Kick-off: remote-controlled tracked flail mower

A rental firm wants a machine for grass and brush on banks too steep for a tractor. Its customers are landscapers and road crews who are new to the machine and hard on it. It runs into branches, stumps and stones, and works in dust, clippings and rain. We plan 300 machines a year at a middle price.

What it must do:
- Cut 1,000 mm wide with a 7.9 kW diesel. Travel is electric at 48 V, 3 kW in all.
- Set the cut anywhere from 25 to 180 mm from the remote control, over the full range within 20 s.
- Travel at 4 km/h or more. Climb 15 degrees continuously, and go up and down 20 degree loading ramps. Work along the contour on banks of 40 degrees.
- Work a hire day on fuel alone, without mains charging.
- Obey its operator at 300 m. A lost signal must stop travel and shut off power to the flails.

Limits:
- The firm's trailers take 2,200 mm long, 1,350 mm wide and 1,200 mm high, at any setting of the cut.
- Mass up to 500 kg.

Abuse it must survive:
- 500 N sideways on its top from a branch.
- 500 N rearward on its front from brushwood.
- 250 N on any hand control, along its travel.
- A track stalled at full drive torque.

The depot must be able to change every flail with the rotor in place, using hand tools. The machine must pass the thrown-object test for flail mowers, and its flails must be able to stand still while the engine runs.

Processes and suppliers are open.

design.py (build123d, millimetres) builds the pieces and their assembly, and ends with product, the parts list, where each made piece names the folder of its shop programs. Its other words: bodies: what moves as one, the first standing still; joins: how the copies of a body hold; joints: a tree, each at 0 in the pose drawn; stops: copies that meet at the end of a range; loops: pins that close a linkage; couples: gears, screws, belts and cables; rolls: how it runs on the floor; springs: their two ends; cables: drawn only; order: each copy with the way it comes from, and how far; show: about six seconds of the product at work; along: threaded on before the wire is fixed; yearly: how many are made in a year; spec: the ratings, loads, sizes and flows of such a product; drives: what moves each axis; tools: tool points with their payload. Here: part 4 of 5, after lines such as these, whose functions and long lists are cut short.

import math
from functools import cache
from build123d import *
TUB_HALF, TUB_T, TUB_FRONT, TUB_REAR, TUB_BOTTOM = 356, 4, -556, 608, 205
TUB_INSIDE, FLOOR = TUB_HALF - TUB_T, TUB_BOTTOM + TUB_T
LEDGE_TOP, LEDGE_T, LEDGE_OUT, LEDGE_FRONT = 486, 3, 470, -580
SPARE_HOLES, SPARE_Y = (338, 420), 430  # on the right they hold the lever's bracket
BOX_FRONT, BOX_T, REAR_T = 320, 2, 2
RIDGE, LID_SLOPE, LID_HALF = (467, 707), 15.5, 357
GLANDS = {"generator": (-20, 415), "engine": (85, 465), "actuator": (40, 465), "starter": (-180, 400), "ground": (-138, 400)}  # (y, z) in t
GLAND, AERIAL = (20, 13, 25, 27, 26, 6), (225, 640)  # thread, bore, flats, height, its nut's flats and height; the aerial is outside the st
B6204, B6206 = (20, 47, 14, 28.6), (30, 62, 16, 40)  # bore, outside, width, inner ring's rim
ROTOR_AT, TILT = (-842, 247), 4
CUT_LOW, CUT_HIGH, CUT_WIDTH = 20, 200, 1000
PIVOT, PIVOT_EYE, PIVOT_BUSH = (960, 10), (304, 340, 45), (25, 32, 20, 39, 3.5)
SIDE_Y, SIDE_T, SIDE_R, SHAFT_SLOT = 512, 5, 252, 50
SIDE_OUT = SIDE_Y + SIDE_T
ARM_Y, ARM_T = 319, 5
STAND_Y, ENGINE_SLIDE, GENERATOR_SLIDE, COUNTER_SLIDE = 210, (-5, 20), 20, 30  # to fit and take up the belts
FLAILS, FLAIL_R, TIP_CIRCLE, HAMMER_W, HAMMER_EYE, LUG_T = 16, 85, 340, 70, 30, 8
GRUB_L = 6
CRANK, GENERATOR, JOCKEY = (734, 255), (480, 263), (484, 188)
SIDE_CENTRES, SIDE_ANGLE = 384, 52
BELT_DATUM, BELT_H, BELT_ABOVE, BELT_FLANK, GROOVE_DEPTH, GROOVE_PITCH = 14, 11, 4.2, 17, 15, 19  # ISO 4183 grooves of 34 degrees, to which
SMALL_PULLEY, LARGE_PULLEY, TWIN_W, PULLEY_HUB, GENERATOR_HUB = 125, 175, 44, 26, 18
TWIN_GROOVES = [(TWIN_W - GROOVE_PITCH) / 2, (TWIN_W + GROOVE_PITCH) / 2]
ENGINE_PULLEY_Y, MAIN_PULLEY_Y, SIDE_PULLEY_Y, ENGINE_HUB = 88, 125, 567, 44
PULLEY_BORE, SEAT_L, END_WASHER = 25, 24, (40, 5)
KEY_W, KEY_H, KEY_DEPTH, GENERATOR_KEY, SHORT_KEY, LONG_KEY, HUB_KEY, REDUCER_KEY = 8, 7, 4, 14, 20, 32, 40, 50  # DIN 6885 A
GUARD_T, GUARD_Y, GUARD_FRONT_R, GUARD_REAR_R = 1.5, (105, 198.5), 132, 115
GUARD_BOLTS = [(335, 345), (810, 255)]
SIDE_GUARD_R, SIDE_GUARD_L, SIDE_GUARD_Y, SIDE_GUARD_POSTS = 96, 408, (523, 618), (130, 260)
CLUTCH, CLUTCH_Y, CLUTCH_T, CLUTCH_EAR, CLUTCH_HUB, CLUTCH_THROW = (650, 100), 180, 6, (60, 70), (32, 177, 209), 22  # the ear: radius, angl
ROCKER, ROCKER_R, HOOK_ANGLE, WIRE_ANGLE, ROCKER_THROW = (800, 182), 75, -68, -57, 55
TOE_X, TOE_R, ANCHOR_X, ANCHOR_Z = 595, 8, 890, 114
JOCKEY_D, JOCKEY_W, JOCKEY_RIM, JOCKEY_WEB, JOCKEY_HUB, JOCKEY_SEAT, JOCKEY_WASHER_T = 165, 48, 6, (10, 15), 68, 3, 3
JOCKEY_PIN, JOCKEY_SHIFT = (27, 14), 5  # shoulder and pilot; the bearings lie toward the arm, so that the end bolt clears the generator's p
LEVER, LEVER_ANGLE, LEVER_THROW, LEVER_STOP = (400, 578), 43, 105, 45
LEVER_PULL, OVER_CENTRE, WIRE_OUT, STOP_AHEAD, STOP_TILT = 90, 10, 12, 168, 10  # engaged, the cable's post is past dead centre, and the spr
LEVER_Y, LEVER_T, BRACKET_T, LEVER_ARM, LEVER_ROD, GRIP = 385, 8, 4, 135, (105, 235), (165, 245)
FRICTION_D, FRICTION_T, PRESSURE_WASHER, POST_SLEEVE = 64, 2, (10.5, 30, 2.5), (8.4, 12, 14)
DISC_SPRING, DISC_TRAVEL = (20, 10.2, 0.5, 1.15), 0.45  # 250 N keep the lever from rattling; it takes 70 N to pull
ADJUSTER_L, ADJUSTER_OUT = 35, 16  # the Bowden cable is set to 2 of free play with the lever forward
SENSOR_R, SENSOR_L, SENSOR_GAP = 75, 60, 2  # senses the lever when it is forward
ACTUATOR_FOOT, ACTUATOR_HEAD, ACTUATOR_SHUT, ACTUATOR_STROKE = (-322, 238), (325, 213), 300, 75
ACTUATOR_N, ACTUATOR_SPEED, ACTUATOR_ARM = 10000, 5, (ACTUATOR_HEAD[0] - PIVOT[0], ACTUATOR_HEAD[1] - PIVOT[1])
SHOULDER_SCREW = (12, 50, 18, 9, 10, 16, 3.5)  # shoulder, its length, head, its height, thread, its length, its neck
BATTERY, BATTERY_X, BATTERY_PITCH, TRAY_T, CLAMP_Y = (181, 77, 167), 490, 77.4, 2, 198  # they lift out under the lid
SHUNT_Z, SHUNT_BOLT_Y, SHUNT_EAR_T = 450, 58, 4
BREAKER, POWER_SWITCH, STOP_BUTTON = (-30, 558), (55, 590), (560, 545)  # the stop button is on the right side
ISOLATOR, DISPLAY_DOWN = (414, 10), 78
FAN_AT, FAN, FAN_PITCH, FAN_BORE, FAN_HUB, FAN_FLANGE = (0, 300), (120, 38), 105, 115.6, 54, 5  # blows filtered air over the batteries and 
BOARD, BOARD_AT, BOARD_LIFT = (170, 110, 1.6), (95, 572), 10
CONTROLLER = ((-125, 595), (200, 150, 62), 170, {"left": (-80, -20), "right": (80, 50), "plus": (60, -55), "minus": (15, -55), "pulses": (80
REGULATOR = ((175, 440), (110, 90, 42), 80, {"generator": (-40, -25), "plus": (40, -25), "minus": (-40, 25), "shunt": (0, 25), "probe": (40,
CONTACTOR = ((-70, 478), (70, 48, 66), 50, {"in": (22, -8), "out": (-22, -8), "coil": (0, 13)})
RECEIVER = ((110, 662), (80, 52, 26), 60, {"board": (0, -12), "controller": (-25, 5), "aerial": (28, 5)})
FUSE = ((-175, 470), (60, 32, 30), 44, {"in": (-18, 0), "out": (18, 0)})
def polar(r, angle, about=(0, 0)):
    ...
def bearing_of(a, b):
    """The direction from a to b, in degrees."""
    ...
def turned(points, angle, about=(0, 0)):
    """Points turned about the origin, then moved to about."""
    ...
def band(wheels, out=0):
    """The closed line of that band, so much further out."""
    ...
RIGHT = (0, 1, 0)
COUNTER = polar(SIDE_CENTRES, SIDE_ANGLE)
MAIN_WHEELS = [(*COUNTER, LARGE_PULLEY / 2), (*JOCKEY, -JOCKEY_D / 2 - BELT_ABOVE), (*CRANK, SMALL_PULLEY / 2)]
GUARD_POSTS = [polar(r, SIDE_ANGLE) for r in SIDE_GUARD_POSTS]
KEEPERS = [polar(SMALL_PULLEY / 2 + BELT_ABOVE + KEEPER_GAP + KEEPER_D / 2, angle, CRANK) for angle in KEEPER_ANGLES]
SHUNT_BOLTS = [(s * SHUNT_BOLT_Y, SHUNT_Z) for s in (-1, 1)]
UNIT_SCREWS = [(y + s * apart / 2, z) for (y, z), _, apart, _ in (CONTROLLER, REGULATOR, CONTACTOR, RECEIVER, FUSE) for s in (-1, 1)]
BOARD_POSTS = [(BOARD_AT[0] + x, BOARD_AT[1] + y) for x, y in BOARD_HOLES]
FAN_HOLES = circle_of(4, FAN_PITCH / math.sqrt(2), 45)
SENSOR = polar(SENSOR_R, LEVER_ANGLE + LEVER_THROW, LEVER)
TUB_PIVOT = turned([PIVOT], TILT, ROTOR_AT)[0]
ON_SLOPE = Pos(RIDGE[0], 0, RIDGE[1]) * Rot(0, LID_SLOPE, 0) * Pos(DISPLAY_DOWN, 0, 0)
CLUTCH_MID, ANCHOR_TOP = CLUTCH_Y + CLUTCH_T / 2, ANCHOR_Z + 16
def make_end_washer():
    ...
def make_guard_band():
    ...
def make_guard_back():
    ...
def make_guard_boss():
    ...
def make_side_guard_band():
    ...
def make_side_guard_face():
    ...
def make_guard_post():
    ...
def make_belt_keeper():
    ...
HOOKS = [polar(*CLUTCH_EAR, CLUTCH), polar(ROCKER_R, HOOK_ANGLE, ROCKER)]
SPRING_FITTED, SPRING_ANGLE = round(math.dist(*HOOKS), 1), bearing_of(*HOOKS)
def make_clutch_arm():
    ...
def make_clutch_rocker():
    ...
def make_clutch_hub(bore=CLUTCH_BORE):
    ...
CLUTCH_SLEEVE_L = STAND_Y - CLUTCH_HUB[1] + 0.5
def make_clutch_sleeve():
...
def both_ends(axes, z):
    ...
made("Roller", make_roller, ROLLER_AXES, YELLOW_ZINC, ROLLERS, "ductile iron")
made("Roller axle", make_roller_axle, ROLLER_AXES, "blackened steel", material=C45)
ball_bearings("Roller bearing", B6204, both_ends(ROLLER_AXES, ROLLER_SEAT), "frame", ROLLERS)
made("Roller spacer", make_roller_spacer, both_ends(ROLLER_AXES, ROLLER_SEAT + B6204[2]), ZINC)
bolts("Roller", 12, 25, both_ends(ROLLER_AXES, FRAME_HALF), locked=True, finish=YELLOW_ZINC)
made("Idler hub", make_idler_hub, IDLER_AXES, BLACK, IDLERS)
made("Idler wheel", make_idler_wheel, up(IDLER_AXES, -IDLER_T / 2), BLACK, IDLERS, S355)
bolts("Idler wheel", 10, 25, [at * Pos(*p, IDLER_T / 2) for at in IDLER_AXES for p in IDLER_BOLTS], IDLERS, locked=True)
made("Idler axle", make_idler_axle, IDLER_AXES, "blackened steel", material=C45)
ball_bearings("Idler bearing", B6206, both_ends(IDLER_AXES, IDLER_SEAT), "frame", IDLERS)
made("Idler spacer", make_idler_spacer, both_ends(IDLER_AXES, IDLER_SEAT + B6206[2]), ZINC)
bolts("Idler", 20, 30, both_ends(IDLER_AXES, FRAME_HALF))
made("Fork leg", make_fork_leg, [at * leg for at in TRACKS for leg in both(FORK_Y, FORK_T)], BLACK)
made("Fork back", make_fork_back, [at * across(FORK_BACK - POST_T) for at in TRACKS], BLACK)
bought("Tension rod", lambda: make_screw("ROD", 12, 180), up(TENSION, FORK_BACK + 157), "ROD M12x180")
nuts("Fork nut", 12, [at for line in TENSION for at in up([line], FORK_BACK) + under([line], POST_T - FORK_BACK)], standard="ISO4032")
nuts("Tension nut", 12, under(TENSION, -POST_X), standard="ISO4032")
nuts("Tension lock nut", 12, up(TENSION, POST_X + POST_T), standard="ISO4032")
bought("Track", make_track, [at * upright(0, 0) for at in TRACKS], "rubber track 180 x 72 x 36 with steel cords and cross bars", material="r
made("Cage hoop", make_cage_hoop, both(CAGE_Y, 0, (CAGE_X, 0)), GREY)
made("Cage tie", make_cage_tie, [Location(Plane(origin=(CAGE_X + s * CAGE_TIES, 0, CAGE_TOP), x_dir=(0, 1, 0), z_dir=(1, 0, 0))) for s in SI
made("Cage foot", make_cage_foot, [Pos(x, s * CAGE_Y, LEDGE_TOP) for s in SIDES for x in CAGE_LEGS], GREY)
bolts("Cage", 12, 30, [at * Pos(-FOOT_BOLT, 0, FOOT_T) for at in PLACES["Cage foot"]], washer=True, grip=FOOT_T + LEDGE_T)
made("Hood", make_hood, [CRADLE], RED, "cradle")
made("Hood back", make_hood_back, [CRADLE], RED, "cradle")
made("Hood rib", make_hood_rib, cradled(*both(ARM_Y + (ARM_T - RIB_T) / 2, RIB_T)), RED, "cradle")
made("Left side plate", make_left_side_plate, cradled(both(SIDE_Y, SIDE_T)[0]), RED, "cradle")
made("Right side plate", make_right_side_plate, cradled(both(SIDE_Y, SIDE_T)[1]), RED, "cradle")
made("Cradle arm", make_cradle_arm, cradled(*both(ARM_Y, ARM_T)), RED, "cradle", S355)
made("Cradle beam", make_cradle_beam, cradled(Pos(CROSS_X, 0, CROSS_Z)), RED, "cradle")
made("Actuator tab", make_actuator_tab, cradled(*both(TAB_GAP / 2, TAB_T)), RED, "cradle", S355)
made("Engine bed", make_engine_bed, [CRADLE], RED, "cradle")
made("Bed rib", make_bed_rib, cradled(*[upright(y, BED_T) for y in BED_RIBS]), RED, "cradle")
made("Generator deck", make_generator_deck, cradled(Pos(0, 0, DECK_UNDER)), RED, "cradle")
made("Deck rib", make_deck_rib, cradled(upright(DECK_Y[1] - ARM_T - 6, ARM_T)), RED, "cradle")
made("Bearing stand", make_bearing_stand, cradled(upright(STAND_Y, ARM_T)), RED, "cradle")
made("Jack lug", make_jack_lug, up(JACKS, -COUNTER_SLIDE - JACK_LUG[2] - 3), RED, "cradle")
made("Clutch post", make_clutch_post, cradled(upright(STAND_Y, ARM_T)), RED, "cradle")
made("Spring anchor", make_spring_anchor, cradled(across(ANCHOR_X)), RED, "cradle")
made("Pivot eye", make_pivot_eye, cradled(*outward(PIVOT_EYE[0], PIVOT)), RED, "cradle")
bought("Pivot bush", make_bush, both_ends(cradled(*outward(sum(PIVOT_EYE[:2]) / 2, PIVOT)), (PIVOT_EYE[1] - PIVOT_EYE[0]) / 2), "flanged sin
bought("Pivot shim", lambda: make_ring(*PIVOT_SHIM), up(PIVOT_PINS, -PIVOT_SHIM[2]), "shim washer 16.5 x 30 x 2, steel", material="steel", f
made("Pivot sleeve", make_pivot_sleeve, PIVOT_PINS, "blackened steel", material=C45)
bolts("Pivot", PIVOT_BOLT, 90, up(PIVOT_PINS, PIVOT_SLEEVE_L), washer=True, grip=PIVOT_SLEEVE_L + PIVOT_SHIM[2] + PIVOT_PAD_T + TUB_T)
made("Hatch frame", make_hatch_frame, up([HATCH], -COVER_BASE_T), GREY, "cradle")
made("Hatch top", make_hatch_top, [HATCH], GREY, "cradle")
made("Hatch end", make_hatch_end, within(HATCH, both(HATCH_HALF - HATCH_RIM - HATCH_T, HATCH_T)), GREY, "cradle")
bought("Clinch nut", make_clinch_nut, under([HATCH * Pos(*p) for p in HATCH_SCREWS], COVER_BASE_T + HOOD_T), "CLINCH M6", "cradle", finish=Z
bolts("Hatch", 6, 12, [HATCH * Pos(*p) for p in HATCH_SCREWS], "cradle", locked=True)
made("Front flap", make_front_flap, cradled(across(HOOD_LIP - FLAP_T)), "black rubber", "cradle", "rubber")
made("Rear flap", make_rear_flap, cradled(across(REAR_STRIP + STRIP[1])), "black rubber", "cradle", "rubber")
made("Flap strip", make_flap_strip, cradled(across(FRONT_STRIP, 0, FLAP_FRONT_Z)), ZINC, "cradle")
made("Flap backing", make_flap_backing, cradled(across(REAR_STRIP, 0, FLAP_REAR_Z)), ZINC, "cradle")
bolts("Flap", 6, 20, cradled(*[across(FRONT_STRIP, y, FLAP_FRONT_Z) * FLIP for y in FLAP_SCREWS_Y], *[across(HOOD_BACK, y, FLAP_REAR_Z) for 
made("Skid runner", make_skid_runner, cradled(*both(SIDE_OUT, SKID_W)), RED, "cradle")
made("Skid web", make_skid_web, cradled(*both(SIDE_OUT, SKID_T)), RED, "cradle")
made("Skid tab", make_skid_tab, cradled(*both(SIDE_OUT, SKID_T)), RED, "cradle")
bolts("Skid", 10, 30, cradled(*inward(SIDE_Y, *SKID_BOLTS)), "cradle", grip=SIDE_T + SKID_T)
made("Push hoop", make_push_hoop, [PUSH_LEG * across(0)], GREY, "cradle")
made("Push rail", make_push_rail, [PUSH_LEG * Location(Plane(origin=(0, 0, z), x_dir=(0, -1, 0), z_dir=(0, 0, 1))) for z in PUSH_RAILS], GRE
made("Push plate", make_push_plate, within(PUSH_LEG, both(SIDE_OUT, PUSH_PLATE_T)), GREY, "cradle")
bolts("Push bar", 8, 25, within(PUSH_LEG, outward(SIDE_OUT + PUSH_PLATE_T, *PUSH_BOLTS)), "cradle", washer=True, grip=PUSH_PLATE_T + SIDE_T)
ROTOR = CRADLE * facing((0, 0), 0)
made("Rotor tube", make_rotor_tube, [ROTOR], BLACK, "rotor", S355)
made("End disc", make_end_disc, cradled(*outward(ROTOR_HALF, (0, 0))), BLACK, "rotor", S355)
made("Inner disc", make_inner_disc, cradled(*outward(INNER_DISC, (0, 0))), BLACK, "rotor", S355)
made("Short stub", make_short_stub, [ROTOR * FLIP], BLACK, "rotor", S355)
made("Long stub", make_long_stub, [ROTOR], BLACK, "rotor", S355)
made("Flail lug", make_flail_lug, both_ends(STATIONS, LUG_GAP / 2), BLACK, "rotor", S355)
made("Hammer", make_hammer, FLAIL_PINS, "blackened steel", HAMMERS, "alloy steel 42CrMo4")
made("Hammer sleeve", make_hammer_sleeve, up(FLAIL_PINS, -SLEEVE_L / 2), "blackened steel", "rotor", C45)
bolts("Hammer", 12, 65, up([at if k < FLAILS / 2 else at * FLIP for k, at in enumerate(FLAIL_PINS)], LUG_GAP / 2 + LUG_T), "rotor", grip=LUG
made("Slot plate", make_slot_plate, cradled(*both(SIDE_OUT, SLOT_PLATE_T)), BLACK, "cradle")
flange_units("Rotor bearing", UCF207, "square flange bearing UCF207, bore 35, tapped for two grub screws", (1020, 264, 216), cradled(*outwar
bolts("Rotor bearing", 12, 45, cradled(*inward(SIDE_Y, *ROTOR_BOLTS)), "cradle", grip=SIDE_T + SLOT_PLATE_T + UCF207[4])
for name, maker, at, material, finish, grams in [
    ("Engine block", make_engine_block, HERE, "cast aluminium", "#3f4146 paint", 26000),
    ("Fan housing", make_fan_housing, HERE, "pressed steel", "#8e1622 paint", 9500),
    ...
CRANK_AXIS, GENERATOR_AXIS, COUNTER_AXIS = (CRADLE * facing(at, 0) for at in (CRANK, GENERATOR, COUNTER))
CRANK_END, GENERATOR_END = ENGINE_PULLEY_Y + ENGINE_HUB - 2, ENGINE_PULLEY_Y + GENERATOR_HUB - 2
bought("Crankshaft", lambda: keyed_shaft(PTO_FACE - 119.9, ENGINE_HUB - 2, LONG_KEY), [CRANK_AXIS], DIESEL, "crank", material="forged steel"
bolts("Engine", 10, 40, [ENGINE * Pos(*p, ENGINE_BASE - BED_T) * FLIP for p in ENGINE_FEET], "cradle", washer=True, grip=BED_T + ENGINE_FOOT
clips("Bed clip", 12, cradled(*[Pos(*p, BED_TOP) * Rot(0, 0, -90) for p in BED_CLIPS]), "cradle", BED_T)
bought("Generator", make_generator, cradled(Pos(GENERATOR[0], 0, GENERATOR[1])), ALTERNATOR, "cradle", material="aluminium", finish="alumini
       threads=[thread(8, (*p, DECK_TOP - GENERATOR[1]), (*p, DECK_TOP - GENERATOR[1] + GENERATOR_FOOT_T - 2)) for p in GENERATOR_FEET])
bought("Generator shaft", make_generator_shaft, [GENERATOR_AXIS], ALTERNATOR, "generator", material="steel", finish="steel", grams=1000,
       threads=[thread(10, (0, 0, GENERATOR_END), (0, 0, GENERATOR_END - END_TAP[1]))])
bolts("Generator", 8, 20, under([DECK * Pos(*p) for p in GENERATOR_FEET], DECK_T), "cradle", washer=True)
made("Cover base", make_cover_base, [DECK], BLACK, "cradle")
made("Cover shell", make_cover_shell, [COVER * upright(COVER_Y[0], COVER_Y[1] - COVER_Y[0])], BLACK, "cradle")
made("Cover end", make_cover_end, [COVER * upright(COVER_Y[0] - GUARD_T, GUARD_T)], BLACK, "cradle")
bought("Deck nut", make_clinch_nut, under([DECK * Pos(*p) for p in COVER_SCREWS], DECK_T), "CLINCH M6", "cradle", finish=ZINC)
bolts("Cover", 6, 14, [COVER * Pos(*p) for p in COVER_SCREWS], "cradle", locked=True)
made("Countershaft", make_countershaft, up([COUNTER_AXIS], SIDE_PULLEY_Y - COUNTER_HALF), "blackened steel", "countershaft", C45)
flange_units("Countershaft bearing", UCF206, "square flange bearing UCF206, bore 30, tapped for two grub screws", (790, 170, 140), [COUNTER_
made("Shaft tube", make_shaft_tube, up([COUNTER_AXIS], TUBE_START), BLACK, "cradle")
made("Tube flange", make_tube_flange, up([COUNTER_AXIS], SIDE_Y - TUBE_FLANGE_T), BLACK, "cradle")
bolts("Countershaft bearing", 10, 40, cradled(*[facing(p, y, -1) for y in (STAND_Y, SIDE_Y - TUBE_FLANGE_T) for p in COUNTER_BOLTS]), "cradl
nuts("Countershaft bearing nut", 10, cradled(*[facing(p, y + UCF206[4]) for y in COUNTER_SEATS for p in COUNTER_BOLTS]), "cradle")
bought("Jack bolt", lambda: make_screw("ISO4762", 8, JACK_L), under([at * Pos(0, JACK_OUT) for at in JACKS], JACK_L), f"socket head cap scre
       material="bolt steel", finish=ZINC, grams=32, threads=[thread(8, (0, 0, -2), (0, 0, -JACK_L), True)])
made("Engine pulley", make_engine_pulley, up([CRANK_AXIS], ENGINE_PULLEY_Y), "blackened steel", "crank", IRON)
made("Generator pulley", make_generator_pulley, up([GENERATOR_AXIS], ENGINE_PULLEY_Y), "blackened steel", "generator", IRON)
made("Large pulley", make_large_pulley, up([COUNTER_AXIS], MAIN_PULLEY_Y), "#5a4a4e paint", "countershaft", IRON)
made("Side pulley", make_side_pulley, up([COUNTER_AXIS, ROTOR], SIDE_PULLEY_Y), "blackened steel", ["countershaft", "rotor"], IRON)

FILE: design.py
PULLEY_BODIES = ["crank", "generator", "countershaft", "countershaft", "rotor"]
SHAFT_ENDS = [*up([CRANK_AXIS], ENGINE_PULLEY_Y + ENGINE_HUB), *up([GENERATOR_AXIS], ENGINE_PULLEY_Y + GENERATOR_HUB), *under([COUNTER_AXIS], -MAIN_PULLEY_Y), *up([COUNTER_AXIS, ROTOR], SIDE_PULLEY_Y + PULLEY_HUB)]
made("End washer", make_end_washer, SHAFT_ENDS, ZINC, PULLEY_BODIES)
bolts("Pulley", 10, 25, up(SHAFT_ENDS, END_WASHER[1]), PULLEY_BODIES, locked=True)
keys("Crank key", LONG_KEY, PULLEY_BORE, up([CRANK_AXIS], (ENGINE_PULLEY_Y + CRANK_END) / 2), "crank")
keys("Generator key", GENERATOR_KEY, PULLEY_BORE, up([GENERATOR_AXIS], (ENGINE_PULLEY_Y + GENERATOR_END) / 2), "generator")
keys("Pulley key", SHORT_KEY, PULLEY_BORE, up([COUNTER_AXIS], MAIN_PULLEY_Y + PULLEY_HUB - SEAT_L / 2) + up([COUNTER_AXIS, ROTOR], SIDE_PULLEY_Y + SEAT_L / 2), PULLEY_BODIES[2:])


def belts(name, wheels, planes):
    inside = band(wheels, BELT_ABOVE - BELT_H).length
    bought(name, lambda: make_belt(wheels), cradled(*[upright(y, 0) for y in planes]), f"V-belt B{round(inside / 25.4)}, 17 x 11", "cradle", material="rubber", finish="black rubber", grams=round(inside * 0.19), flexible=True)


belts("Main belt", MAIN_WHEELS, [MAIN_PULLEY_Y + y for y in TWIN_GROOVES])
belts("Side belt", [(0, 0, SMALL_PULLEY / 2), (*COUNTER, SMALL_PULLEY / 2)], [SIDE_PULLEY_Y + y for y in TWIN_GROOVES])
belts("Generator belt", [(*GENERATOR, SMALL_PULLEY / 2), (*CRANK, SMALL_PULLEY / 2)], [ENGINE_PULLEY_Y + PULLEY_HUB / 2])
made("Guard band", make_guard_band, cradled(upright(ENGINE_PULLEY_Y, GUARD_Y[1] - ENGINE_PULLEY_Y)), BLACK, "cradle")
made("Guard back", make_guard_back, cradled(upright(GUARD_Y[1], GUARD_T)), BLACK, "cradle")
made("Guard boss", make_guard_boss, cradled(*[facing(p, GUARD_Y[1] + GUARD_T) for p in GUARD_BOLTS]), BLACK, "cradle")
bolts("Guard", 8, 16, cradled(*[facing(p, STAND_Y + ARM_T) for p in GUARD_BOLTS]), "cradle", locked=True)
made("Belt keeper", make_belt_keeper, cradled(facing(KEEPERS[0], STAND_Y, -1), facing(KEEPERS[1], GUARD_Y[1], -1)), ZINC, "cradle")
bolts("Keeper", 8, 16, cradled(facing(KEEPERS[0], STAND_Y + ARM_T), facing(KEEPERS[1], GUARD_Y[1] + GUARD_T)), "cradle", locked=True)
SIDE_GUARD = CRADLE * Rot(0, -SIDE_ANGLE, 0)

made("Side guard band", make_side_guard_band, [SIDE_GUARD * upright(SIDE_GUARD_Y[0], SIDE_GUARD_Y[1] - SIDE_GUARD_Y[0]) * at for at in (HERE, Pos(SIDE_GUARD_L, 0) * Rot(0, 0, 180))], BLACK, "cradle")
made("Side guard face", make_side_guard_face, [SIDE_GUARD * upright(SIDE_GUARD_Y[1], GUARD_T)], BLACK, "cradle")
made("Guard post", make_guard_post, cradled(*[facing(p, SIDE_OUT) for p in GUARD_POSTS]), ZINC, "cradle")
bolts("Guard post", 8, 20, under(PLACES["Guard post"], SIDE_T), "cradle")
bolts("Side guard", 8, 16, up(PLACES["Guard post"], SIDE_GUARD_Y[1] + GUARD_T - SIDE_OUT), "cradle", locked=True)

# ---- Clutch
CLUTCH_BODIES, CLUTCH_AXES, JOCKEY_AXIS = ["clutch arm", "clutch rocker"], cradled(facing(CLUTCH, 0), facing(ROCKER, 0)), CRADLE * facing(JOCKEY, JOCKEY_Y)
made("Clutch arm", make_clutch_arm, cradled(upright(CLUTCH_Y, CLUTCH_T, CLUTCH)), BLACK, "clutch arm")
made("Clutch rocker", make_clutch_rocker, cradled(upright(CLUTCH_Y, CLUTCH_T, ROCKER)), BLACK, "clutch rocker")
made("Clutch hub", make_clutch_hub, up(CLUTCH_AXES, CLUTCH_HUB[1]), BLACK, CLUTCH_BODIES)
made("Clutch sleeve", make_clutch_sleeve, under(CLUTCH_AXES, -STAND_Y), "blackened steel", "cradle", C45)
bolts("Clutch", 12, 60, up(PLACES["Clutch sleeve"], CLUTCH_SLEEVE_L), "cradle", washer=True, grip=CLUTCH_SLEEVE_L + ARM_T)
made("Jockey", make_jockey, [JOCKEY_AXIS], ZINC, "jockey", IRON)
made("Jockey pin", make_jockey_pin, up([JOCKEY_AXIS], JOCKEY_SHIFT), "blackened steel", "clutch arm", C45)
ball_bearings("Jockey bearing", B6204, both_ends(PLACES["Jockey pin"], JOCKEY_SEAT), "clutch arm", "jockey")
made("Jockey spacer", make_jockey_spacer, up(PLACES["Jockey pin"], -JOCKEY_SEAT), ZINC, "clutch arm")
made("Jockey washer", make_jockey_washer, up([JOCKEY_AXIS], CLUTCH_Y + CLUTCH_T - JOCKEY_Y) + under(PLACES["Jockey pin"], JOCKEY_STACK), ZINC, "clutch arm")
bolts("Jockey end", 8, 16, up(PLACES["Jockey washer"], JOCKEY_WASHER_T), "clutch arm", locked=True)
SPRING_END = CRADLE * Pos(HOOKS[0][0], CLUTCH_MID, HOOKS[0][1]) * Rot(0, 90 - SPRING_ANGLE, 0) * Rot(0, 0, 90)
made("Clutch spring", make_clutch_spring, [SPRING_END], "blackened steel", "clutch arm", "spring steel")
LEVER_AXIS = facing(LEVER, 0)
LEVER_LINE = Pos(LEVER[0], LEVER_FACE + LEVER_T / 2, LEVER[1]) * Rot(0, 90 - LEVER_ANGLE, 0)
CABLE_STOP = Pos(STOP_X, LEVER_Y + BRACKET_T, LEVER[1]) * Rot(0, -STOP_TILT, 0) * across(0)
made("Lever bracket", make_lever_bracket, [HERE], BLACK)
made("Cable stop", make_cable_stop, [CABLE_STOP], BLACK)
bolts("Bracket", 12, 25, [Pos(x, SPARE_Y, LEDGE_TOP + BRACKET_T) for x in SPARE_HOLES], grip=BRACKET_T + LEDGE_T)
made("Lever plate", make_lever_plate, [upright(LEVER_FACE, LEVER_T, LEVER) * Rot(0, 0, LEVER_ANGLE)], BLACK, "lever", S355)
made("Lever rod", make_lever_rod, up([LEVER_LINE], LEVER_ROD[0]), BLACK, "lever", S355)
bought("Grip", make_grip, up([LEVER_LINE], GRIP[0]), "tapered push-on grip 27 x 80 for a 10 mm rod", "lever", material="rubber", finish="black rubber", grams=35)
LEVER_BACK, CABLE_PIN = LEVER_FACE + LEVER_T, PLACES["Lever plate"][0] * Pos(*CABLE_POST) * FLIP
bolts("Lever stop", 8, 12, [facing(polar(LEVER_STOP, LEVER_ANGLE, LEVER), LEVER_FACE, -1)], "lever", "ISO4762")
bought("Post sleeve", lambda: make_ring(*POST_SLEEVE), [CABLE_PIN], "steel distance bush 8.4 x 12 x 14", "lever", material="steel", finish=ZINC, grams=6)  # the wire's eye swivels on it
bolts("Cable post", 8, 25, up([CABLE_PIN], POST_SLEEVE[2]), "lever", "ISO4762", washer=True)
made("Friction washer", make_friction_washer, up([LEVER_AXIS], LEVER_FACE - FRICTION_T), "brown plastic", material="phenolic laminate")
LEVER_STACK = LEVER_BACK + PRESSURE_WASHER[2]
bought("Pressure washer", lambda: make_ring(*PRESSURE_WASHER), up([LEVER_AXIS], LEVER_BACK), "large or penny washer ISO7093 M10, 30 x 2.5, zinc steel", material=ZINC, finish=ZINC, grams=12)
bought("Disc spring", make_disc_spring, under([LEVER_AXIS], -LEVER_Y), "disc spring DIN 2093 C, 20 x 10.2 x 0.5, 254 N",
       material="spring steel 51CrV4", finish="blackened steel", grams=0.91, flexible=True)
bolts("Lever", 10, 35, up([LEVER_AXIS], LEVER_STACK), grip=LEVER_STACK - LEVER_Y + DISC_SPRING[3] - DISC_TRAVEL)
SENSOR_BACK = LEVER_FACE - SENSOR_GAP - SENSOR_L
bought("Lever sensor", lambda: make_pin(12, SENSOR_L), [facing(SENSOR, SENSOR_BACK)], "inductive proximity sensor M12 x 1, 60 long, 4 mm range, PNP, 10 to 30 V, 200 mA, IP67, with its lead", material="brass", finish="nickel", grams=30,
       threads=[{**thread(12, (0, 0, 0), (0, 0, SENSOR_L), True), "pitch": 1}])
bought("Sensor nut", make_sensor_nut, [facing(SENSOR, TUB_HALF), facing(SENSOR, TUB_HALF - BOX_T, -1)], "thin nut ISO 4035 M12 x 1", material="steel", finish=ZINC, grams=8, threads=[{**thread(12, (0, 0, 0), (0, 0, 6)), "pitch": 1}])
CABLE_SEATS = [CABLE_STOP * Pos(WIRE_REACH, 0) * FLIP, CRADLE * across(ANCHOR_X + ARM_T, CLUTCH_MID, ANCHOR_Z)]
bought("Cable adjuster", make_cable_adjuster, up(CABLE_SEATS, ADJUSTER_OUT), "Bowden cable adjuster M8 x 35 for a 6 mm sheath", ["frame", "cradle"], material="steel", finish=ZINC, grams=16,
       threads=[thread(8, (0, 0, 0), (0, 0, -ADJUSTER_L), True)])
nuts("Adjuster nut", 8, CABLE_SEATS, ["frame", "cradle"], "ISO4032")
nuts("Adjuster lock nut", 8, under(CABLE_SEATS[:1], BRACKET_T) + under(CABLE_SEATS[1:], ARM_T), ["frame", "cradle"], "ISO4032")


# ---- Lift
def lift_for(cut):
    return math.degrees(math.asin((cut + TIP_CIRCLE / 2 - TUB_PIVOT[1]) / math.hypot(*PIVOT)) - math.asin((ROTOR_AT[1] - TUB_PIVOT[1]) / math.hypot(*PIVOT)))


def actuator_head(lift):
    return turned([ACTUATOR_ARM], TILT - lift, TUB_PIVOT)[0]


LIFT_RANGE = [lift_for(CUT_LOW), lift_for(CUT_HIGH)]
ACTUATOR_LENGTH, ACTUATOR_ANGLE = math.dist(ACTUATOR_FOOT, actuator_head(0)), bearing_of(ACTUATOR_FOOT, actuator_head(0))
ROD_RANGE = [math.dist(ACTUATOR_FOOT, actuator_head(a)) - ACTUATOR_LENGTH for a in LIFT_RANGE]
LIFT_LEVERS = [math.hypot(*ACTUATOR_ARM) * abs(math.sin(math.radians(bearing_of(TUB_PIVOT, actuator_head(a)) - bearing_of(ACTUATOR_FOOT, actuator_head(a))))) for a in LIFT_RANGE]
SWING_RANGE = [ACTUATOR_ANGLE - bearing_of(ACTUATOR_FOOT, actuator_head(a)) for a in LIFT_RANGE]
ACTUATOR = Pos(ACTUATOR_FOOT[0], 0, ACTUATOR_FOOT[1]) * Rot(0, 90 - ACTUATOR_ANGLE, 0)
RAM = f"electric linear actuator 12 V 15 A, {ACTUATOR_N} N, {ACTUATOR_SPEED} mm/s, stroke {ACTUATOR_STROKE}, self-locking, with end switches and bushed eyes"
bought("Actuator", make_actuator, [ACTUATOR], RAM, "actuator", material="aluminium", finish="aluminium", grams=2900)
bought("Actuator rod", make_actuator_rod, up([ACTUATOR], ACTUATOR_LENGTH - ACTUATOR_SHUT), RAM, "actuator rod", material="stainless steel", finish="chrome", grams=700)
ACTUATOR_PINS, PIN_BODIES = [facing(p, SHOULDER_SCREW[1] / 2) for p in (ACTUATOR_FOOT, actuator_head(0))], ["frame", "cradle"]
bought("Actuator pin", make_shoulder_screw, ACTUATOR_PINS, "socket shoulder bolt ISO 7379-12x50, class 12.9", PIN_BODIES, material="alloy steel", finish="blackened steel", grams=68,
       threads=[thread(10, (0, 0, -SHOULDER_SCREW[1] - SHOULDER_SCREW[6]), (0, 0, -SHOULDER_SCREW[1] - SHOULDER_SCREW[5]), True)])
washers("Actuator washer", 10, under(ACTUATOR_PINS, SHOULDER_SCREW[1]), PIN_BODIES)
nuts("Actuator nut", 10, up(PLACES["Actuator washer"], WASHER[10][2]), PIN_BODIES)

# ---- Electrics
BATTERY_Z, WALL = FLOOR + TRAY_T, across(BOX_FRONT + BOX_T)
made("Battery tray", make_battery_tray, [Pos(BATTERY_X, 0, FLOOR)], BLACK)
bought("Battery", make_battery, [Pos(BATTERY_X, (k - 2) * BATTERY_PITCH, BATTERY_Z) for k in range(5)], "sealed lead battery 12 V 20 Ah, 250 A cranking, 181 x 77 x 167", material="ABS", finish="black plastic", grams=5800)
made("Battery clamp", make_battery_clamp, [Pos(BATTERY_X, 0, BATTERY_Z + BATTERY[2])], BLACK)
bolts("Battery", 8, 190, [Pos(BATTERY_X, s * CLAMP_Y, BATTERY_Z + BATTERY[2] + TRAY_T) for s in SIDES], grip=BATTERY[2] + 2 * TRAY_T + TUB_T)
for name, unit, fins, sold_as, finish, grams in [
    ("Motor controller", CONTROLLER, 12, "two-channel brushless motor controller 48 V, 2 x 40 A, 100 A peak, with brake outputs, isolated pulse inputs, signal-loss stop and start in neutral only", "aluminium", 1600),
    ("Charge regulator", REGULATOR, 7, "three-phase rectifier and charge regulator 56 V 40 A, with fuse, battery current limit of 6 A by shunt, and temperature probe", "aluminium", 550),
    ("Contactor", CONTACTOR, 0, "DC contactor 48 V 200 A, coil 12 V 8 W, with precharge resistor", "black plastic", 400),
    ("Receiver", RECEIVER, 0, "radio receiver 2.4 GHz, 8 channels, 5 V, 500 m, with aerial socket and failsafe", "black plastic", 90),
    ("Fuse holder", FUSE, 0, "bolt-down fuse holder with 30 A blade fuse", "black plastic", 40),
]:
    bought(name, lambda unit=unit, fins=fins: make_wall_unit(unit, fins), [WALL * Pos(*unit[0])], sold_as, material="aluminium" if fins else "PA6", finish=finish, grams=grams,
           threads=[thread(4, (s * unit[2] / 2, 0, 0), (s * unit[2] / 2, 0, 10)) for s in SIDES])
bolts("Unit", 4, 10, under([WALL * Pos(*p) for p in UNIT_SCREWS], BOX_T), standard="ISO7045")
SHUNT = Rot(0, 0, 180) * across(-TUB_REAR, 0, SHUNT_Z)
bought("Shunt", make_shunt, [SHUNT], "current shunt 150 A 50 mV on an insulating base", material="PA6", finish="black plastic", grams=150)
bolts("Shunt", 8, 16, [across(TUB_REAR + REAR_T, *p) for p in SHUNT_BOLTS], grip=REAR_T + SHUNT_EAR_T)
FAN_AXIS, BLOWER = WALL * Pos(*FAN_AT), "axial fan 120 x 120 x 38, 12 V 6.5 W, 185 m3/h"
bought("Fan frame", make_fan_frame, [FAN_AXIS], BLOWER, material="PBT-GF30", finish="black plastic", grams=180)
bought("Fan rotor", make_fan_rotor, [FAN_AXIS], BLOWER, "fan", material="PBT-GF30", finish="black plastic", grams=124)
bought("Fan filter", make_fan_filter, under([FAN_AXIS], BOX_T), "filter grille with washable mat, for a 120 mm fan", material="ABS", finish="black plastic", grams=45)
bolts("Fan", 4, 16, [PLACES["Fan filter"][0] * Pos(*p, 3) for p in FAN_HOLES], standard="ISO7045", grip=3 + BOX_T + FAN_FLANGE)
bought("Board standoff", make_standoff, [WALL * Pos(*p) for p in BOARD_POSTS], "hexagon standoff M3 x 10, brass, female both ends", material="brass", finish="brass", grams=1.5, threads=[thread(3, (0, 0, 0), (0, 0, BOARD_LIFT))])
bolts("Standoff", 3, 6, under(PLACES["Board standoff"], BOX_T), standard="ISO7045")
made("Relay board", make_relay_board, [WALL * Pos(*BOARD_AT, BOARD_LIFT)], "green", material="FR4")  # upright, out of the vents' way, and varnished
bolts("Board", 3, 6, up(PLACES["Board standoff"], BOARD_LIFT + BOARD[2]), standard="ISO7045")
CABLE_GLAND = "cable gland M20 x 1.5, cable 7 to 13 mm, nylon, IP68"
bought("Gland", make_gland, [across(BOX_FRONT, *p) * FLIP for p in GLANDS.values()], CABLE_GLAND, material="PA6", finish="black plastic", grams=13, threads=[{**thread(GLAND[0], (0, 0, 0), (0, 0, -8), True), "pitch": 1.5}])
bought("Gland nut", make_gland_nut, under(PLACES["Gland"], BOX_T), "gland locknut M20 x 1.5, nylon", material="PA6", finish="black plastic", grams=2, threads=[{**thread(GLAND[0], (0, 0, 0), (0, 0, GLAND[5])), "pitch": 1.5}])
bought("Aerial", make_aerial, [across(BOX_FRONT, *AERIAL) * FLIP], "puck aerial 2.4 GHz, 46 x 16, M12 stud, with its lead", material="ABS", finish="black plastic", grams=45, threads=[thread(12, (0, 0, 0), (0, 0, -18), True)])
nuts("Aerial nut", 12, under(PLACES["Aerial"], BOX_T), standard="ISO4032")
BREAKER_AT = across(TUB_REAR + REAR_T, *BREAKER)
bought("Breaker", make_breaker, [BREAKER_AT], "two-pole DC circuit breaker 60 V 100 A, panel mounted", material="PA6", finish="light grey plastic", grams=230)
bolts("Breaker", 4, 12, [BREAKER_AT * Pos(0, s * 42, 3) for s in SIDES], standard="ISO7045", grip=3 + REAR_T)

for name, maker, at, panel, sold_as, finish in [
    ("Power switch", make_power_switch, across(TUB_REAR + REAR_T, *POWER_SWITCH), REAR_T, "selector switch 22 mm, off-on-reset with spring return from reset, 12 V 10 A", "black plastic"),
    ("Stop button", lambda: make_panel_switch([(14.5, 0), (14.5, 11), (10, 11), (10, 20), (20, 20), (20, 37, 8), (0, 39)]), facing(STOP_BUTTON, TUB_HALF), BOX_T, "emergency stop button 22 mm, 40 mm head, twist release, 2 NC", "red plastic"),
]:
    bought(name, maker, [at], sold_as, material="PA6", finish=finish, grams=55, threads=[thread(22, (0, 0, -14), (0, 0, -0.5), True)])
    bought(f"{name} nut", lambda: make_ring(22, 29, 6), under([at], panel), "panel nut M22 x 1.5", material="PA6", finish="grey plastic", grams=4, threads=[thread(22, (0, 0, 0), (0, 0, 6))])
ISOLATOR_AT, DISPLAY_AT = Pos(*ISOLATOR, RIDGE[1] + BOX_T), ON_SLOPE * Pos(0, 0, BOX_T)
bought("Isolator", make_isolator, [ISOLATOR_AT], "rotary battery isolator 48 V 200 A", material="PA6", finish="black plastic", grams=180, threads=[thread(4, (0, y, 0), (0, y, 9)) for y in (-27, 27)])
bought("Display", make_display, [DISPLAY_AT], "panel voltmeter 8 to 100 V with LCD, brass inserts and a lead fused at 1 A", material="ABS", finish="#2b3646 plastic", grams=40, threads=[thread(4, (0, y, 0), (0, y, 5)) for y in (-31, 31)])
bolts("Isolator", 4, 10, under([ISOLATOR_AT * Pos(0, y) for y in (-27, 27)], BOX_T), standard="ISO7045")
bolts("Display", 4, 6, under([DISPLAY_AT * Pos(0, y) for y in (-31, 31)], BOX_T), standard="ISO7045")


def copies(name):
    shape = MAKERS[name]()
    return [at * shape for at in PLACES[name]]


if __name__ == "__main__":
    assembly = Compound(children=[
        *copies("Tub"),  # Tub
        *copies("Ledge"),  # Ledge
        *copies("Rear plate"),  # Rear plate
        *copies("Bulkhead"),  # Bulkhead
        *copies("Left box side"),  # Left box side
        *copies("Right box side"),  # Right box side
        *copies("Lid"),  # Lid
        *copies("Lid lug"),  # Lid lug
        *copies("Lid bolt"),  # Lid bolt
        *copies("Cross beam"),  # Cross beam
        *copies("Left track frame"),  # Left track frame
        *copies("Right track frame"),  # Right track frame
        *copies("Frame gusset"),  # Frame gusset
        *copies("Apron"),  # Apron
        *copies("Post pad"),  # Post pad
        *copies("Tension post"),  # Tension post
        *copies("Pivot pad"),  # Pivot pad
        *copies("Actuator foot"),  # Actuator foot
        *copies("Floor clip"),  # Floor clip
        *copies("Floor clip bolt"),  # Floor clip bolt
        *copies("Floor clip nut"),  # Floor clip nut
        *copies("Gear motor"),  # Gear motor
        *copies("Reducer output"),  # Reducer output
        *copies("Axle housing"),  # Axle housing
        *copies("Axle housing washer"),  # Axle housing washer
        *copies("Axle housing bolt"),  # Axle housing bolt
        *copies("Axle saddle"),  # Axle saddle
        *copies("Saddle washer"),  # Saddle washer
        *copies("Saddle bolt"),  # Saddle bolt
        *copies("Saddle nut"),  # Saddle nut
        *copies("Inboard bearing inner ring"),  # Inboard bearing inner ring
        *copies("Inboard bearing outer ring"),  # Inboard bearing outer ring
        *copies("Outboard bearing inner ring"),  # Outboard bearing inner ring
        *copies("Outboard bearing outer ring"),  # Outboard bearing outer ring
        *copies("Axle spacer"),  # Axle spacer
        *copies("Axle seal"),  # Axle seal
        *copies("Drive axle"),  # Drive axle
        *copies("Reducer key"),  # Reducer key
        *copies("Hub key"),  # Hub key
        *copies("Sprocket hub"),  # Sprocket hub
        *copies("Hub washer"),  # Hub washer
        *copies("Castle nut"),  # Castle nut
        *copies("Locking pin"),  # Locking pin
        *copies("Sprocket"),  # Sprocket
        *copies("Sprocket washer"),  # Sprocket washer
        *copies("Sprocket bolt"),  # Sprocket bolt
        *copies("Roller"),  # Roller
        *copies("Roller axle"),  # Roller axle
        *copies("Roller bearing inner ring"),  # Roller bearing inner ring
        *copies("Roller bearing outer ring"),  # Roller bearing outer ring
        *copies("Roller spacer"),  # Roller spacer
        *copies("Roller washer"),  # Roller washer
        *copies("Roller bolt"),  # Roller bolt
        *copies("Idler hub"),  # Idler hub
        *copies("Idler wheel"),  # Idler wheel
        *copies("Idler wheel washer"),  # Idler wheel washer
        *copies("Idler wheel bolt"),  # Idler wheel bolt
        *copies("Idler axle"),  # Idler axle
        *copies("Idler bearing inner ring"),  # Idler bearing inner ring
        *copies("Idler bearing outer ring"),  # Idler bearing outer ring
        *copies("Idler spacer"),  # Idler spacer
        *copies("Idler bolt"),  # Idler bolt
        *copies("Fork leg"),  # Fork leg
        *copies("Fork back"),  # Fork back
        *copies("Tension rod"),  # Tension rod
        *copies("Fork nut"),  # Fork nut
        *copies("Tension nut"),  # Tension nut
        *copies("Tension lock nut"),  # Tension lock nut
        *copies("Track"),  # Track
        *copies("Cage hoop"),  # Cage hoop
        *copies("Cage tie"),  # Cage tie
        *copies("Cage foot"),  # Cage foot
        *copies("Cage washer"),  # Cage washer
        *copies("Cage bolt"),  # Cage bolt
        *copies("Cage nut"),  # Cage nut
        *copies("Hood"),  # Hood
        *copies("Hood back"),  # Hood back
        *copies("Hood rib"),  # Hood rib
        *copies("Left side plate"),  # Left side plate
        *copies("Right side plate"),  # Right side plate
        *copies("Cradle arm"),  # Cradle arm
        *copies("Cradle beam"),  # Cradle beam
        *copies("Actuator tab"),  # Actuator tab
        *copies("Engine bed"),  # Engine bed
        *copies("Bed rib"),  # Bed rib
        *copies("Generator deck"),  # Generator deck
        *copies("Deck rib"),  # Deck rib
        *copies("Bearing stand"),  # Bearing stand
        *copies("Jack lug"),  # Jack lug
        *copies("Clutch post"),  # Clutch post
        *copies("Spring anchor"),  # Spring anchor
        *copies("Pivot eye"),  # Pivot eye
        *copies("Pivot bush"),  # Pivot bush
        *copies("Pivot shim"),  # Pivot shim
        *copies("Pivot sleeve"),  # Pivot sleeve
        *copies("Pivot washer"),  # Pivot washer
        *copies("Pivot bolt"),  # Pivot bolt
        *copies("Pivot nut"),  # Pivot nut
        *copies("Hatch frame"),  # Hatch frame
        *copies("Hatch top"),  # Hatch top
        *copies("Hatch end"),  # Hatch end
        *copies("Clinch nut"),  # Clinch nut
        *copies("Hatch washer"),  # Hatch washer
        *copies("Hatch bolt"),  # Hatch bolt
        *copies("Front flap"),  # Front flap
        *copies("Rear flap"),  # Rear flap
        *copies("Flap strip"),  # Flap strip
        *copies("Flap backing"),  # Flap backing
        *copies("Flap bolt"),  # Flap bolt
        *copies("Flap nut"),  # Flap nut
        *copies("Skid runner"),  # Skid runner
        *copies("Skid web"),  # Skid web
        *copies("Skid tab"),  # Skid tab
        *copies("Skid bolt"),  # Skid bolt
        *copies("Skid nut"),  # Skid nut
        *copies("Push hoop"),  # Push hoop
        *copies("Push rail"),  # Push rail
        *copies("Push plate"),  # Push plate
        *copies("Push bar washer"),  # Push bar washer
        *copies("Push bar bolt"),  # Push bar bolt
        *copies("Push bar nut"),  # Push bar nut
        *copies("Rotor tube"),  # Rotor tube
        *copies("End disc"),  # End disc
        *copies("Inner disc"),  # Inner disc
        *copies("Short stub"),  # Short stub
        *copies("Long stub"),  # Long stub
        *copies("Flail lug"),  # Flail lug
        *copies("Hammer"),  # Hammer
        *copies("Hammer sleeve"),  # Hammer sleeve
        *copies("Hammer bolt"),  # Hammer bolt
        *copies("Hammer nut"),  # Hammer nut
        *copies("Slot plate"),  # Slot plate
        *copies("Rotor bearing housing"),  # Rotor bearing housing
        *copies("Rotor bearing outer ring"),  # Rotor bearing outer ring
        *copies("Rotor bearing inner ring"),  # Rotor bearing inner ring
        *copies("Rotor bearing grub screw"),  # Rotor bearing grub screw
        *copies("Rotor bearing bolt"),  # Rotor bearing bolt
        *copies("Rotor bearing nut"),  # Rotor bearing nut
        *copies("Engine block"),  # Engine block
        *copies("Fan housing"),  # Fan housing
        *copies("Recoil starter"),  # Recoil starter
        *copies("Fuel tank"),  # Fuel tank
        *copies("Fuel cap"),  # Fuel cap
        *copies("Air cleaner"),  # Air cleaner
        *copies("Cleaner bowl"),  # Cleaner bowl
        *copies("Cleaner cap"),  # Cleaner cap
        *copies("Silencer"),  # Silencer
        *copies("Rocker cover"),  # Rocker cover
        *copies("Injector"),  # Injector
        *copies("Decompression knob"),  # Decompression knob
        *copies("Starter motor"),  # Starter motor
        *copies("Fuel solenoid"),  # Fuel solenoid
        *copies("Dipstick"),  # Dipstick
        *copies("Crankshaft"),  # Crankshaft
        *copies("Engine washer"),  # Engine washer
        *copies("Engine bolt"),  # Engine bolt
        *copies("Engine nut"),  # Engine nut
        *copies("Bed clip"),  # Bed clip
        *copies("Bed clip bolt"),  # Bed clip bolt
        *copies("Bed clip nut"),  # Bed clip nut
        *copies("Generator"),  # Generator
        *copies("Generator shaft"),  # Generator shaft
        *copies("Generator washer"),  # Generator washer
        *copies("Generator bolt"),  # Generator bolt
        *copies("Cover base"),  # Cover base
        *copies("Cover shell"),  # Cover shell
        *copies("Cover end"),  # Cover end
        *copies("Deck nut"),  # Deck nut
        *copies("Cover washer"),  # Cover washer
        *copies("Cover bolt"),  # Cover bolt
        *copies("Countershaft"),  # Countershaft
        *copies("Countershaft bearing housing"),  # Countershaft bearing housing
        *copies("Countershaft bearing outer ring"),  # Countershaft bearing outer ring
        *copies("Countershaft bearing inner ring"),  # Countershaft bearing inner ring
        *copies("Countershaft bearing grub screw"),  # Countershaft bearing grub screw
        *copies("Shaft tube"),  # Shaft tube
        *copies("Tube flange"),  # Tube flange
        *copies("Countershaft bearing washer"),  # Countershaft bearing washer
        *copies("Countershaft bearing bolt"),  # Countershaft bearing bolt
        *copies("Countershaft bearing nut"),  # Countershaft bearing nut
        *copies("Jack bolt"),  # Jack bolt
        *copies("Engine pulley"),  # Engine pulley
        *copies("Generator pulley"),  # Generator pulley
        *copies("Large pulley"),  # Large pulley
        *copies("Side pulley"),  # Side pulley
        *copies("End washer"),  # End washer
        *copies("Pulley washer"),  # Pulley washer
        *copies("Pulley bolt"),  # Pulley bolt
        *copies("Crank key"),  # Crank key
        *copies("Generator key"),  # Generator key
        *copies("Pulley key"),  # Pulley key
        *copies("Main belt"),  # Main belt
        *copies("Side belt"),  # Side belt
        *copies("Generator belt"),  # Generator belt
        *copies("Guard band"),  # Guard band
        *copies("Guard back"),  # Guard back
        *copies("Guard boss"),  # Guard boss
        *copies("Guard washer"),  # Guard washer
        *copies("Guard bolt"),  # Guard bolt
        *copies("Belt keeper"),  # Belt keeper
        *copies("Keeper washer"),  # Keeper washer
        *copies("Keeper bolt"),  # Keeper bolt
        *copies("Side guard band"),  # Side guard band
        *copies("Side guard face"),  # Side guard face
        *copies("Guard post"),  # Guard post
        *copies("Guard post bolt"),  # Guard post bolt
        *copies("Side guard washer"),  # Side guard washer
        *copies("Side guard bolt"),  # Side guard bolt
        *copies("Clutch arm"),  # Clutch arm
        *copies("Clutch rocker"),  # Clutch rocker
        *copies("Clutch hub"),  # Clutch hub
        *copies("Clutch sleeve"),  # Clutch sleeve
        *copies("Clutch washer"),  # Clutch washer
        *copies("Clutch bolt"),  # Clutch bolt
        *copies("Clutch nut"),  # Clutch nut
        *copies("Jockey"),  # Jockey
        *copies("Jockey pin"),  # Jockey pin
        *copies("Jockey bearing inner ring"),  # Jockey bearing inner ring
        *copies("Jockey bearing outer ring"),  # Jockey bearing outer ring
        *copies("Jockey spacer"),  # Jockey spacer
        *copies("Jockey washer"),  # Jockey washer
        *copies("Jockey end washer"),  # Jockey end washer
        *copies("Jockey end bolt"),  # Jockey end bolt
        *copies("Clutch spring"),  # Clutch spring
        *copies("Lever bracket"),  # Lever bracket
        *copies("Cable stop"),  # Cable stop
        *copies("Bracket bolt"),  # Bracket bolt
        *copies("Bracket nut"),  # Bracket nut
        *copies("Lever plate"),  # Lever plate
        *copies("Lever rod"),  # Lever rod
        *copies("Grip"),  # Grip
        *copies("Lever stop bolt"),  # Lever stop bolt
        *copies("Post sleeve"),  # Post sleeve
        *copies("Cable post washer"),  # Cable post washer
        *copies("Cable post bolt"),  # Cable post bolt
        *copies("Friction washer"),  # Friction washer
        *copies("Pressure washer"),  # Pressure washer
        *copies("Disc spring"),  # Disc spring
        *copies("Lever bolt"),  # Lever bolt
        *copies("Lever nut"),  # Lever nut
        *copies("Lever sensor"),  # Lever sensor
        *copies("Sensor nut"),  # Sensor nut
        *copies("Cable adjuster"),  # Cable adjuster
        *copies("Adjuster nut"),  # Adjuster nut
        *copies("Adjuster lock nut"),  # Adjuster lock nut
        *copies("Actuator"),  # Actuator
        *copies("Actuator rod"),  # Actuator rod
        *copies("Actuator pin"),  # Actuator pin
        *copies("Actuator washer"),  # Actuator washer
        *copies("Actuator nut"),  # Actuator nut
        *copies("Battery tray"),  # Battery tray
        *copies("Battery"),  # Battery
        *copies("Battery clamp"),  # Battery clamp
        *copies("Battery bolt"),  # Battery bolt
        *copies("Battery nut"),  # Battery nut
        *copies("Motor controller"),  # Motor controller
        *copies("Charge regulator"),  # Charge regulator
        *copies("Contactor"),  # Contactor
        *copies("Receiver"),  # Receiver
        *copies("Fuse holder"),  # Fuse holder
        *copies("Unit bolt"),  # Unit bolt
        *copies("Shunt"),  # Shunt
        *copies("Shunt bolt"),  # Shunt bolt
        *copies("Shunt nut"),  # Shunt nut
        *copies("Fan frame"),  # Fan frame
        *copies("Fan rotor"),  # Fan rotor
        *copies("Fan filter"),  # Fan filter
        *copies("Fan bolt"),  # Fan bolt
        *copies("Fan nut"),  # Fan nut
        *copies("Board standoff"),  # Board standoff
        *copies("Standoff bolt"),  # Standoff bolt
        *copies("Relay board"),  # Relay board
        *copies("Board bolt"),  # Board bolt
        *copies("Gland"),  # Gland
        *copies("Gland nut"),  # Gland nut
        *copies("Aerial"),  # Aerial
        *copies("Aerial nut"),  # Aerial nut
        *copies("Breaker"),  # Breaker
        *copies("Breaker bolt"),  # Breaker bolt
        *copies("Breaker nut"),  # Breaker nut
        *copies("Power switch"),  # Power switch
        *copies("Power switch nut"),  # Power switch nut
        *copies("Stop button"),  # Stop button
        *copies("Stop button nut"),  # Stop button nut
        *copies("Isolator"),  # Isolator
        *copies("Display"),  # Display
        *copies("Isolator bolt"),  # Isolator bolt
        *copies("Display bolt"),  # Display bolt
    ])


# ================================================================ The product
def named(name, k=0, n=1):
    """The copies of a piece; the k-th of n equal shares of them."""
    count = len(PLACES[name])
    return [f"{name}-{i + 1}" for i in range(k * count // n, (k + 1) * count // n)]


def joined(how, piece, *others):
    """Each copy with the copy of the other piece that stands at the same share of its list."""
    pairs = []
    for other in others:
        a, b = ([x] if "-" in x else named(x) for x in (piece, other))
        count = max(len(a), len(b))
        pairs += [[a[k * len(a) // count], b[k * len(b) // count], how] for k in range(count)]
    return pairs


JOINS = [
    # MIG welds of the chassis
    *joined("weld", "Tub", "Ledge", "Rear plate", "Bulkhead", "Cross beam", "Pivot pad", "Actuator foot"),
    *joined("weld", "Left track frame", "Cross beam", "Apron-1", "Post pad-1", "Frame gusset-1", "Frame gusset-2"), *joined("weld", "Right track frame", "Cross beam", "Apron-2", "Post pad-2", "Frame gusset-3", "Frame gusset-4"),
    *joined("weld", "Cross beam-1", "Apron", "Frame gusset-1", "Frame gusset-3"), *joined("weld", "Cross beam-2", "Apron", "Frame gusset-2", "Frame gusset-4"),
    *joined("weld", "Left box side", "Ledge-1", "Rear plate", "Bulkhead"),
    *joined("weld", "Right box side", "Ledge-2", "Rear plate", "Bulkhead"),
    *joined("weld", "Bulkhead", "Lid lug-1", "Lid lug-2"), *joined("weld", "Lid", "Lid lug-3"),
    *joined("weld", "Post pad", "Tension post"),
    *joined("weld", "Fork back", "Fork leg"),
    *joined("weld", "Cage hoop", "Cage foot", "Cage tie-1", "Cage tie-2"),
    # MIG welds of the cradle and head
    *joined("weld", "Hood", "Hood back", "Left side plate", "Right side plate", "Bearing stand"),
    *joined("weld", "Hood back", "Left side plate", "Right side plate", "Bearing stand"),
    *joined("weld", "Hood rib", "Hood", "Hood back"), *joined("weld", "Cradle arm", "Hood back", "Cradle beam", "Engine bed", "Pivot eye"),
    *joined("weld", "Cradle beam", "Actuator tab", "Deck rib", "Bearing stand"),
    *joined("weld", "Engine bed", "Bed rib", "Deck rib", "Clutch post", "Spring anchor"), *joined("weld", "Spring anchor", "Clutch post"),
    *joined("weld", "Bearing stand", "Jack lug-1"), *joined("weld", "Right side plate", "Jack lug-2"),
    *joined("weld", "Generator deck", "Cradle arm-1", "Deck rib"),
    *joined("weld", "Skid runner", "Skid web", "Skid tab"),
    *joined("weld", "Push hoop", "Push rail", "Push plate"),
    *joined("weld", "Rotor tube", "End disc", "Inner disc", "Flail lug"),
    *joined("weld", "Short stub", "End disc-1", "Inner disc-1"), *joined("weld", "Long stub", "End disc-2", "Inner disc-2"),

    *joined("weld", "Clutch arm", "Clutch hub-1"), *joined("weld", "Clutch rocker", "Clutch hub-2"), *joined("weld", "Lever plate", "Lever rod"), *joined("weld", "Lever bracket", "Cable stop"),
    # TIG welds of the covers
    *joined("weld", "Hatch frame", "Hatch top", "Hatch end"), *joined("weld", "Hatch top", "Hatch end"),
    *joined("weld", "Cover shell", "Cover base", "Cover end"),
    *joined("weld", "Guard back", "Guard band", "Guard boss"), *joined("weld", "Side guard face", "Side guard band"), *joined("weld", "Tube flange", "Shaft tube"),
    # Bearings, bushes, seals and pins
    *joined("press", "Axle housing", "Inboard bearing outer ring", "Outboard bearing outer ring", "Axle seal"),
    *joined("press", "Drive axle", "Inboard bearing inner ring", "Outboard bearing inner ring", "Locking pin"),
    *[pair for wheel in ("Roller", "Idler hub", "Jockey") for pair in joined("press", wheel, f"{wheel.split()[0]} bearing outer ring")],
    *joined("press", "Hood", "Clinch nut"), *joined("press", "Generator deck", "Deck nut"), *joined("press", "Pivot eye", "Pivot bush"), *joined("press", "Lever rod", "Grip"),
]

# ---- Order of assembly
UP, DOWN, AHEAD, BEHIND, LEFT = (0, 0, 1), (0, 0, -1), (-1, 0, 0), (1, 0, 0), (0, -1, 0)
HEAD_UP, HEAD_DOWN, HEAD_AHEAD, HEAD_BEHIND = (way_of(CRADLE, v) for v in (UP, DOWN, AHEAD, BEHIND))
OUTSIDE = (LEFT, RIGHT)


def first(*names):
    return [{"put": list(names)}]


def put(name, way=1, travel=60, k=0, n=1):
    """way: a direction, or 1 or -1 for along or against each copy's own z."""
    steps = {}
    for copy in [name] if "-" in name else named(name, k, n):
        piece, _, number = copy.rpartition("-")
        direction = way_of(PLACES[piece][int(number) - 1], (0, 0, way)) if way in (1, -1) else way
        steps.setdefault(tuple(round(c, 5) + 0 for c in direction), []).append(copy)
    return [{"put": names, "from": list(direction), "travel": travel} for direction, names in steps.items()]


def from_sides(name, travel=60, sign=1):
    return [step for k in (0, 1) for step in put(name, OUTSIDE[::sign][k], travel, k, 2)]


def unit(names, way, travel):
    """The parts of one bought unit."""
    return [{"put": names, "from": list(way), "travel": travel}]


def bearing(name, k, way, travel=30):
    return unit([f"{name} {part}-{k + 1}" for part in ("housing", "outer ring", "inner ring") if f"{name} {part}" in PLACES], way, travel)


def one_by_one(name):
    count = len(PLACES[f"{name} bolt"])
    return [step for k in range(count) for step in screwed(name, k, count)]


def screwed(name, k=0, n=1):
    """Washers, bolts and nuts of one fastening."""
    d, length = (int(size) for size in PIECES[f"{name} bolt"]["bought"].rpartition("M")[2].split("x"))
    steps = put(f"{name} washer", 1, 10, k, n) if PIECES.get(f"{name} washer", {}).get("bought") else []
    return steps + put(f"{name} bolt", 1, length + 2, k, n) + (put(f"{name} nut", 1, 1.8 * d + 1, k, n) if f"{name} nut" in PLACES else [])


def grubs(name):
    return [step for copy in named(f"{name} grub screw") for step in put(copy, 1, GRUB_L + 1)]


def group(name, steps, way=None, travel=0, path=None):
    fit = {"path": path} if path else {"from": list(way), "travel": travel} if way else {}
    return [{"group": name, "steps": steps}, {"put": [f"@{name}"], **fit}]


def wound(name):
    # A track is levered on with its idler slid back, a belt is laid on with its slots eased or the jockey off
    return [{"put": [copy], "in_place": "wound"} for copy in named(name)]


def times(way, length):
    return [c * length for c in way]


def wheel(piece, axle, k):
    """A wheel with its axle and a bearing from each end."""
    name = piece.split()[0]
    out, back = (way_of(PLACES[piece][k], (0, 0, s)) for s in (1, -1))
    return first(f"{piece}-{k + 1}") + put(f"{axle}-{k + 1}", 1, 130) + bearing(f"{name} bearing", 2 * k, out, 45) + bearing(f"{name} bearing", 2 * k + 1, back, 45) + put(f"{name} spacer", 1, 30, k, len(PLACES[piece]))


def running_gear(k):
    out, inside, s = OUTSIDE[k], OUTSIDE[1 - k], SIDE_NAMES[k]

    def mine(name, way=1, travel=60):
        return put(name, way, travel, k, 2)

    axle = (first(f"Axle housing-{k + 1}") + bearing("Inboard bearing", k, inside) + mine("Drive axle", -1, 200) + mine("Axle spacer", 1, 160) + bearing("Outboard bearing", k, out, 115)
            + mine("Axle seal", -1, 100) + mine("Reducer key", 1, 10) + mine("Hub key", 1, 10))
    fork = first(f"Fork back-{k + 1}") + mine("Fork leg", AHEAD, 20) + mine("Tension rod", BEHIND, 100) + mine("Fork nut", 1, 160) + mine("Tension nut", BEHIND, 90)
    steps = [{"put": [f"Gear motor-{k + 1}", f"Reducer output-{k + 1}"], "path": [times(inside, 120), times(UP, 500)]}]
    steps += group(f"{s} axle", axle, out, 130) + screwed("Axle housing", k, 2) + mine("Axle saddle", DOWN, 160) + screwed("Saddle", k, 2)
    steps += mine("Sprocket hub", 1, 100) + mine("Hub washer", 1, 35) + mine("Castle nut", 1, 30) + mine("Locking pin", 1, 35)
    steps += [{"put": [f"Sprocket-{k + 1}"], "path": [times(out, 37), times(UP, 40), times(out, 100)]}] + screwed("Sprocket", k, 2)
    for i in range(3 * k, 3 * k + 3):
        steps += group(ROLLERS[i], wheel("Roller", "Roller axle", i), DOWN, 100) + screwed("Roller", i, 6)
    steps += group(f"{s} fork", fork, path=[times(AHEAD, 85), times(UP, 100), times(out, 150)]) + mine("Tension lock nut", 1, 75)
    return steps + group(IDLERS[k], wheel("Idler hub", "Idler axle", k) + mine("Idler wheel", 1, 75) + screwed("Idler wheel", k, 2), AHEAD, 200) + screwed("Idler", k, 2)


def adjuster(n):
    out = way_of(PLACES["Cable adjuster"][n - 1])
    return group(f"adjuster {n}", first(f"Cable adjuster-{n}") + put(f"Adjuster nut-{n}", -1, 20), out, 25) + [{"put": [f"Adjuster lock nut-{n}"], "path": [times(out, -40), times(UP, 250)]}]


def on_wall(names, back=100):
    """From above, so far behind the bulkhead, and then onto it."""
    return [{"put": names, "path": [times(BEHIND, back), times(UP, 500)]}]


def pulley_bolt(n):
    return put(f"End washer-{n}", 1, 45) + screwed("Pulley", n - 1, len(SHAFT_ENDS))


CHASSIS = (first("Tub-1") + put("Cross beam", DOWN) + put("Left track frame", LEFT) + put("Right track frame", RIGHT) + put("Frame gusset", DOWN, 140) + from_sides("Apron", 10) + put("Post pad", UP, 20) + put("Tension post", UP, 20) + put("Pivot pad") + put("Actuator foot", UP) + put("Bulkhead", UP, 300)
           + put("Ledge-1", LEFT) + put("Ledge-2", RIGHT) + put("Rear plate") + put("Left box side", LEFT) + put("Right box side", RIGHT) + put("Lid lug-1") + put("Lid lug-2"))
CRADLE_WELDING = (first("Hood-1") + put("Clinch nut", 1, 10) + put("Hood back", HEAD_BEHIND) + put("Hood rib", HEAD_DOWN, 300) + put("Left side plate", LEFT) + put("Right side plate", RIGHT) + put("Cradle arm", HEAD_BEHIND) + put("Cradle beam", HEAD_UP, 100) + put("Engine bed", HEAD_UP, 100) + put("Bed rib", HEAD_DOWN, 90)
                  + put("Pivot eye") + put("Actuator tab", HEAD_UP, 90) + put("Deck rib", HEAD_UP) + put("Bearing stand", HEAD_UP) + put("Clutch post", HEAD_UP) + put("Spring anchor", HEAD_UP) + put("Jack lug", RIGHT, 20)
                  + group("deck", first("Generator deck-1") + put("Deck nut", 1, 10), HEAD_UP, 60))
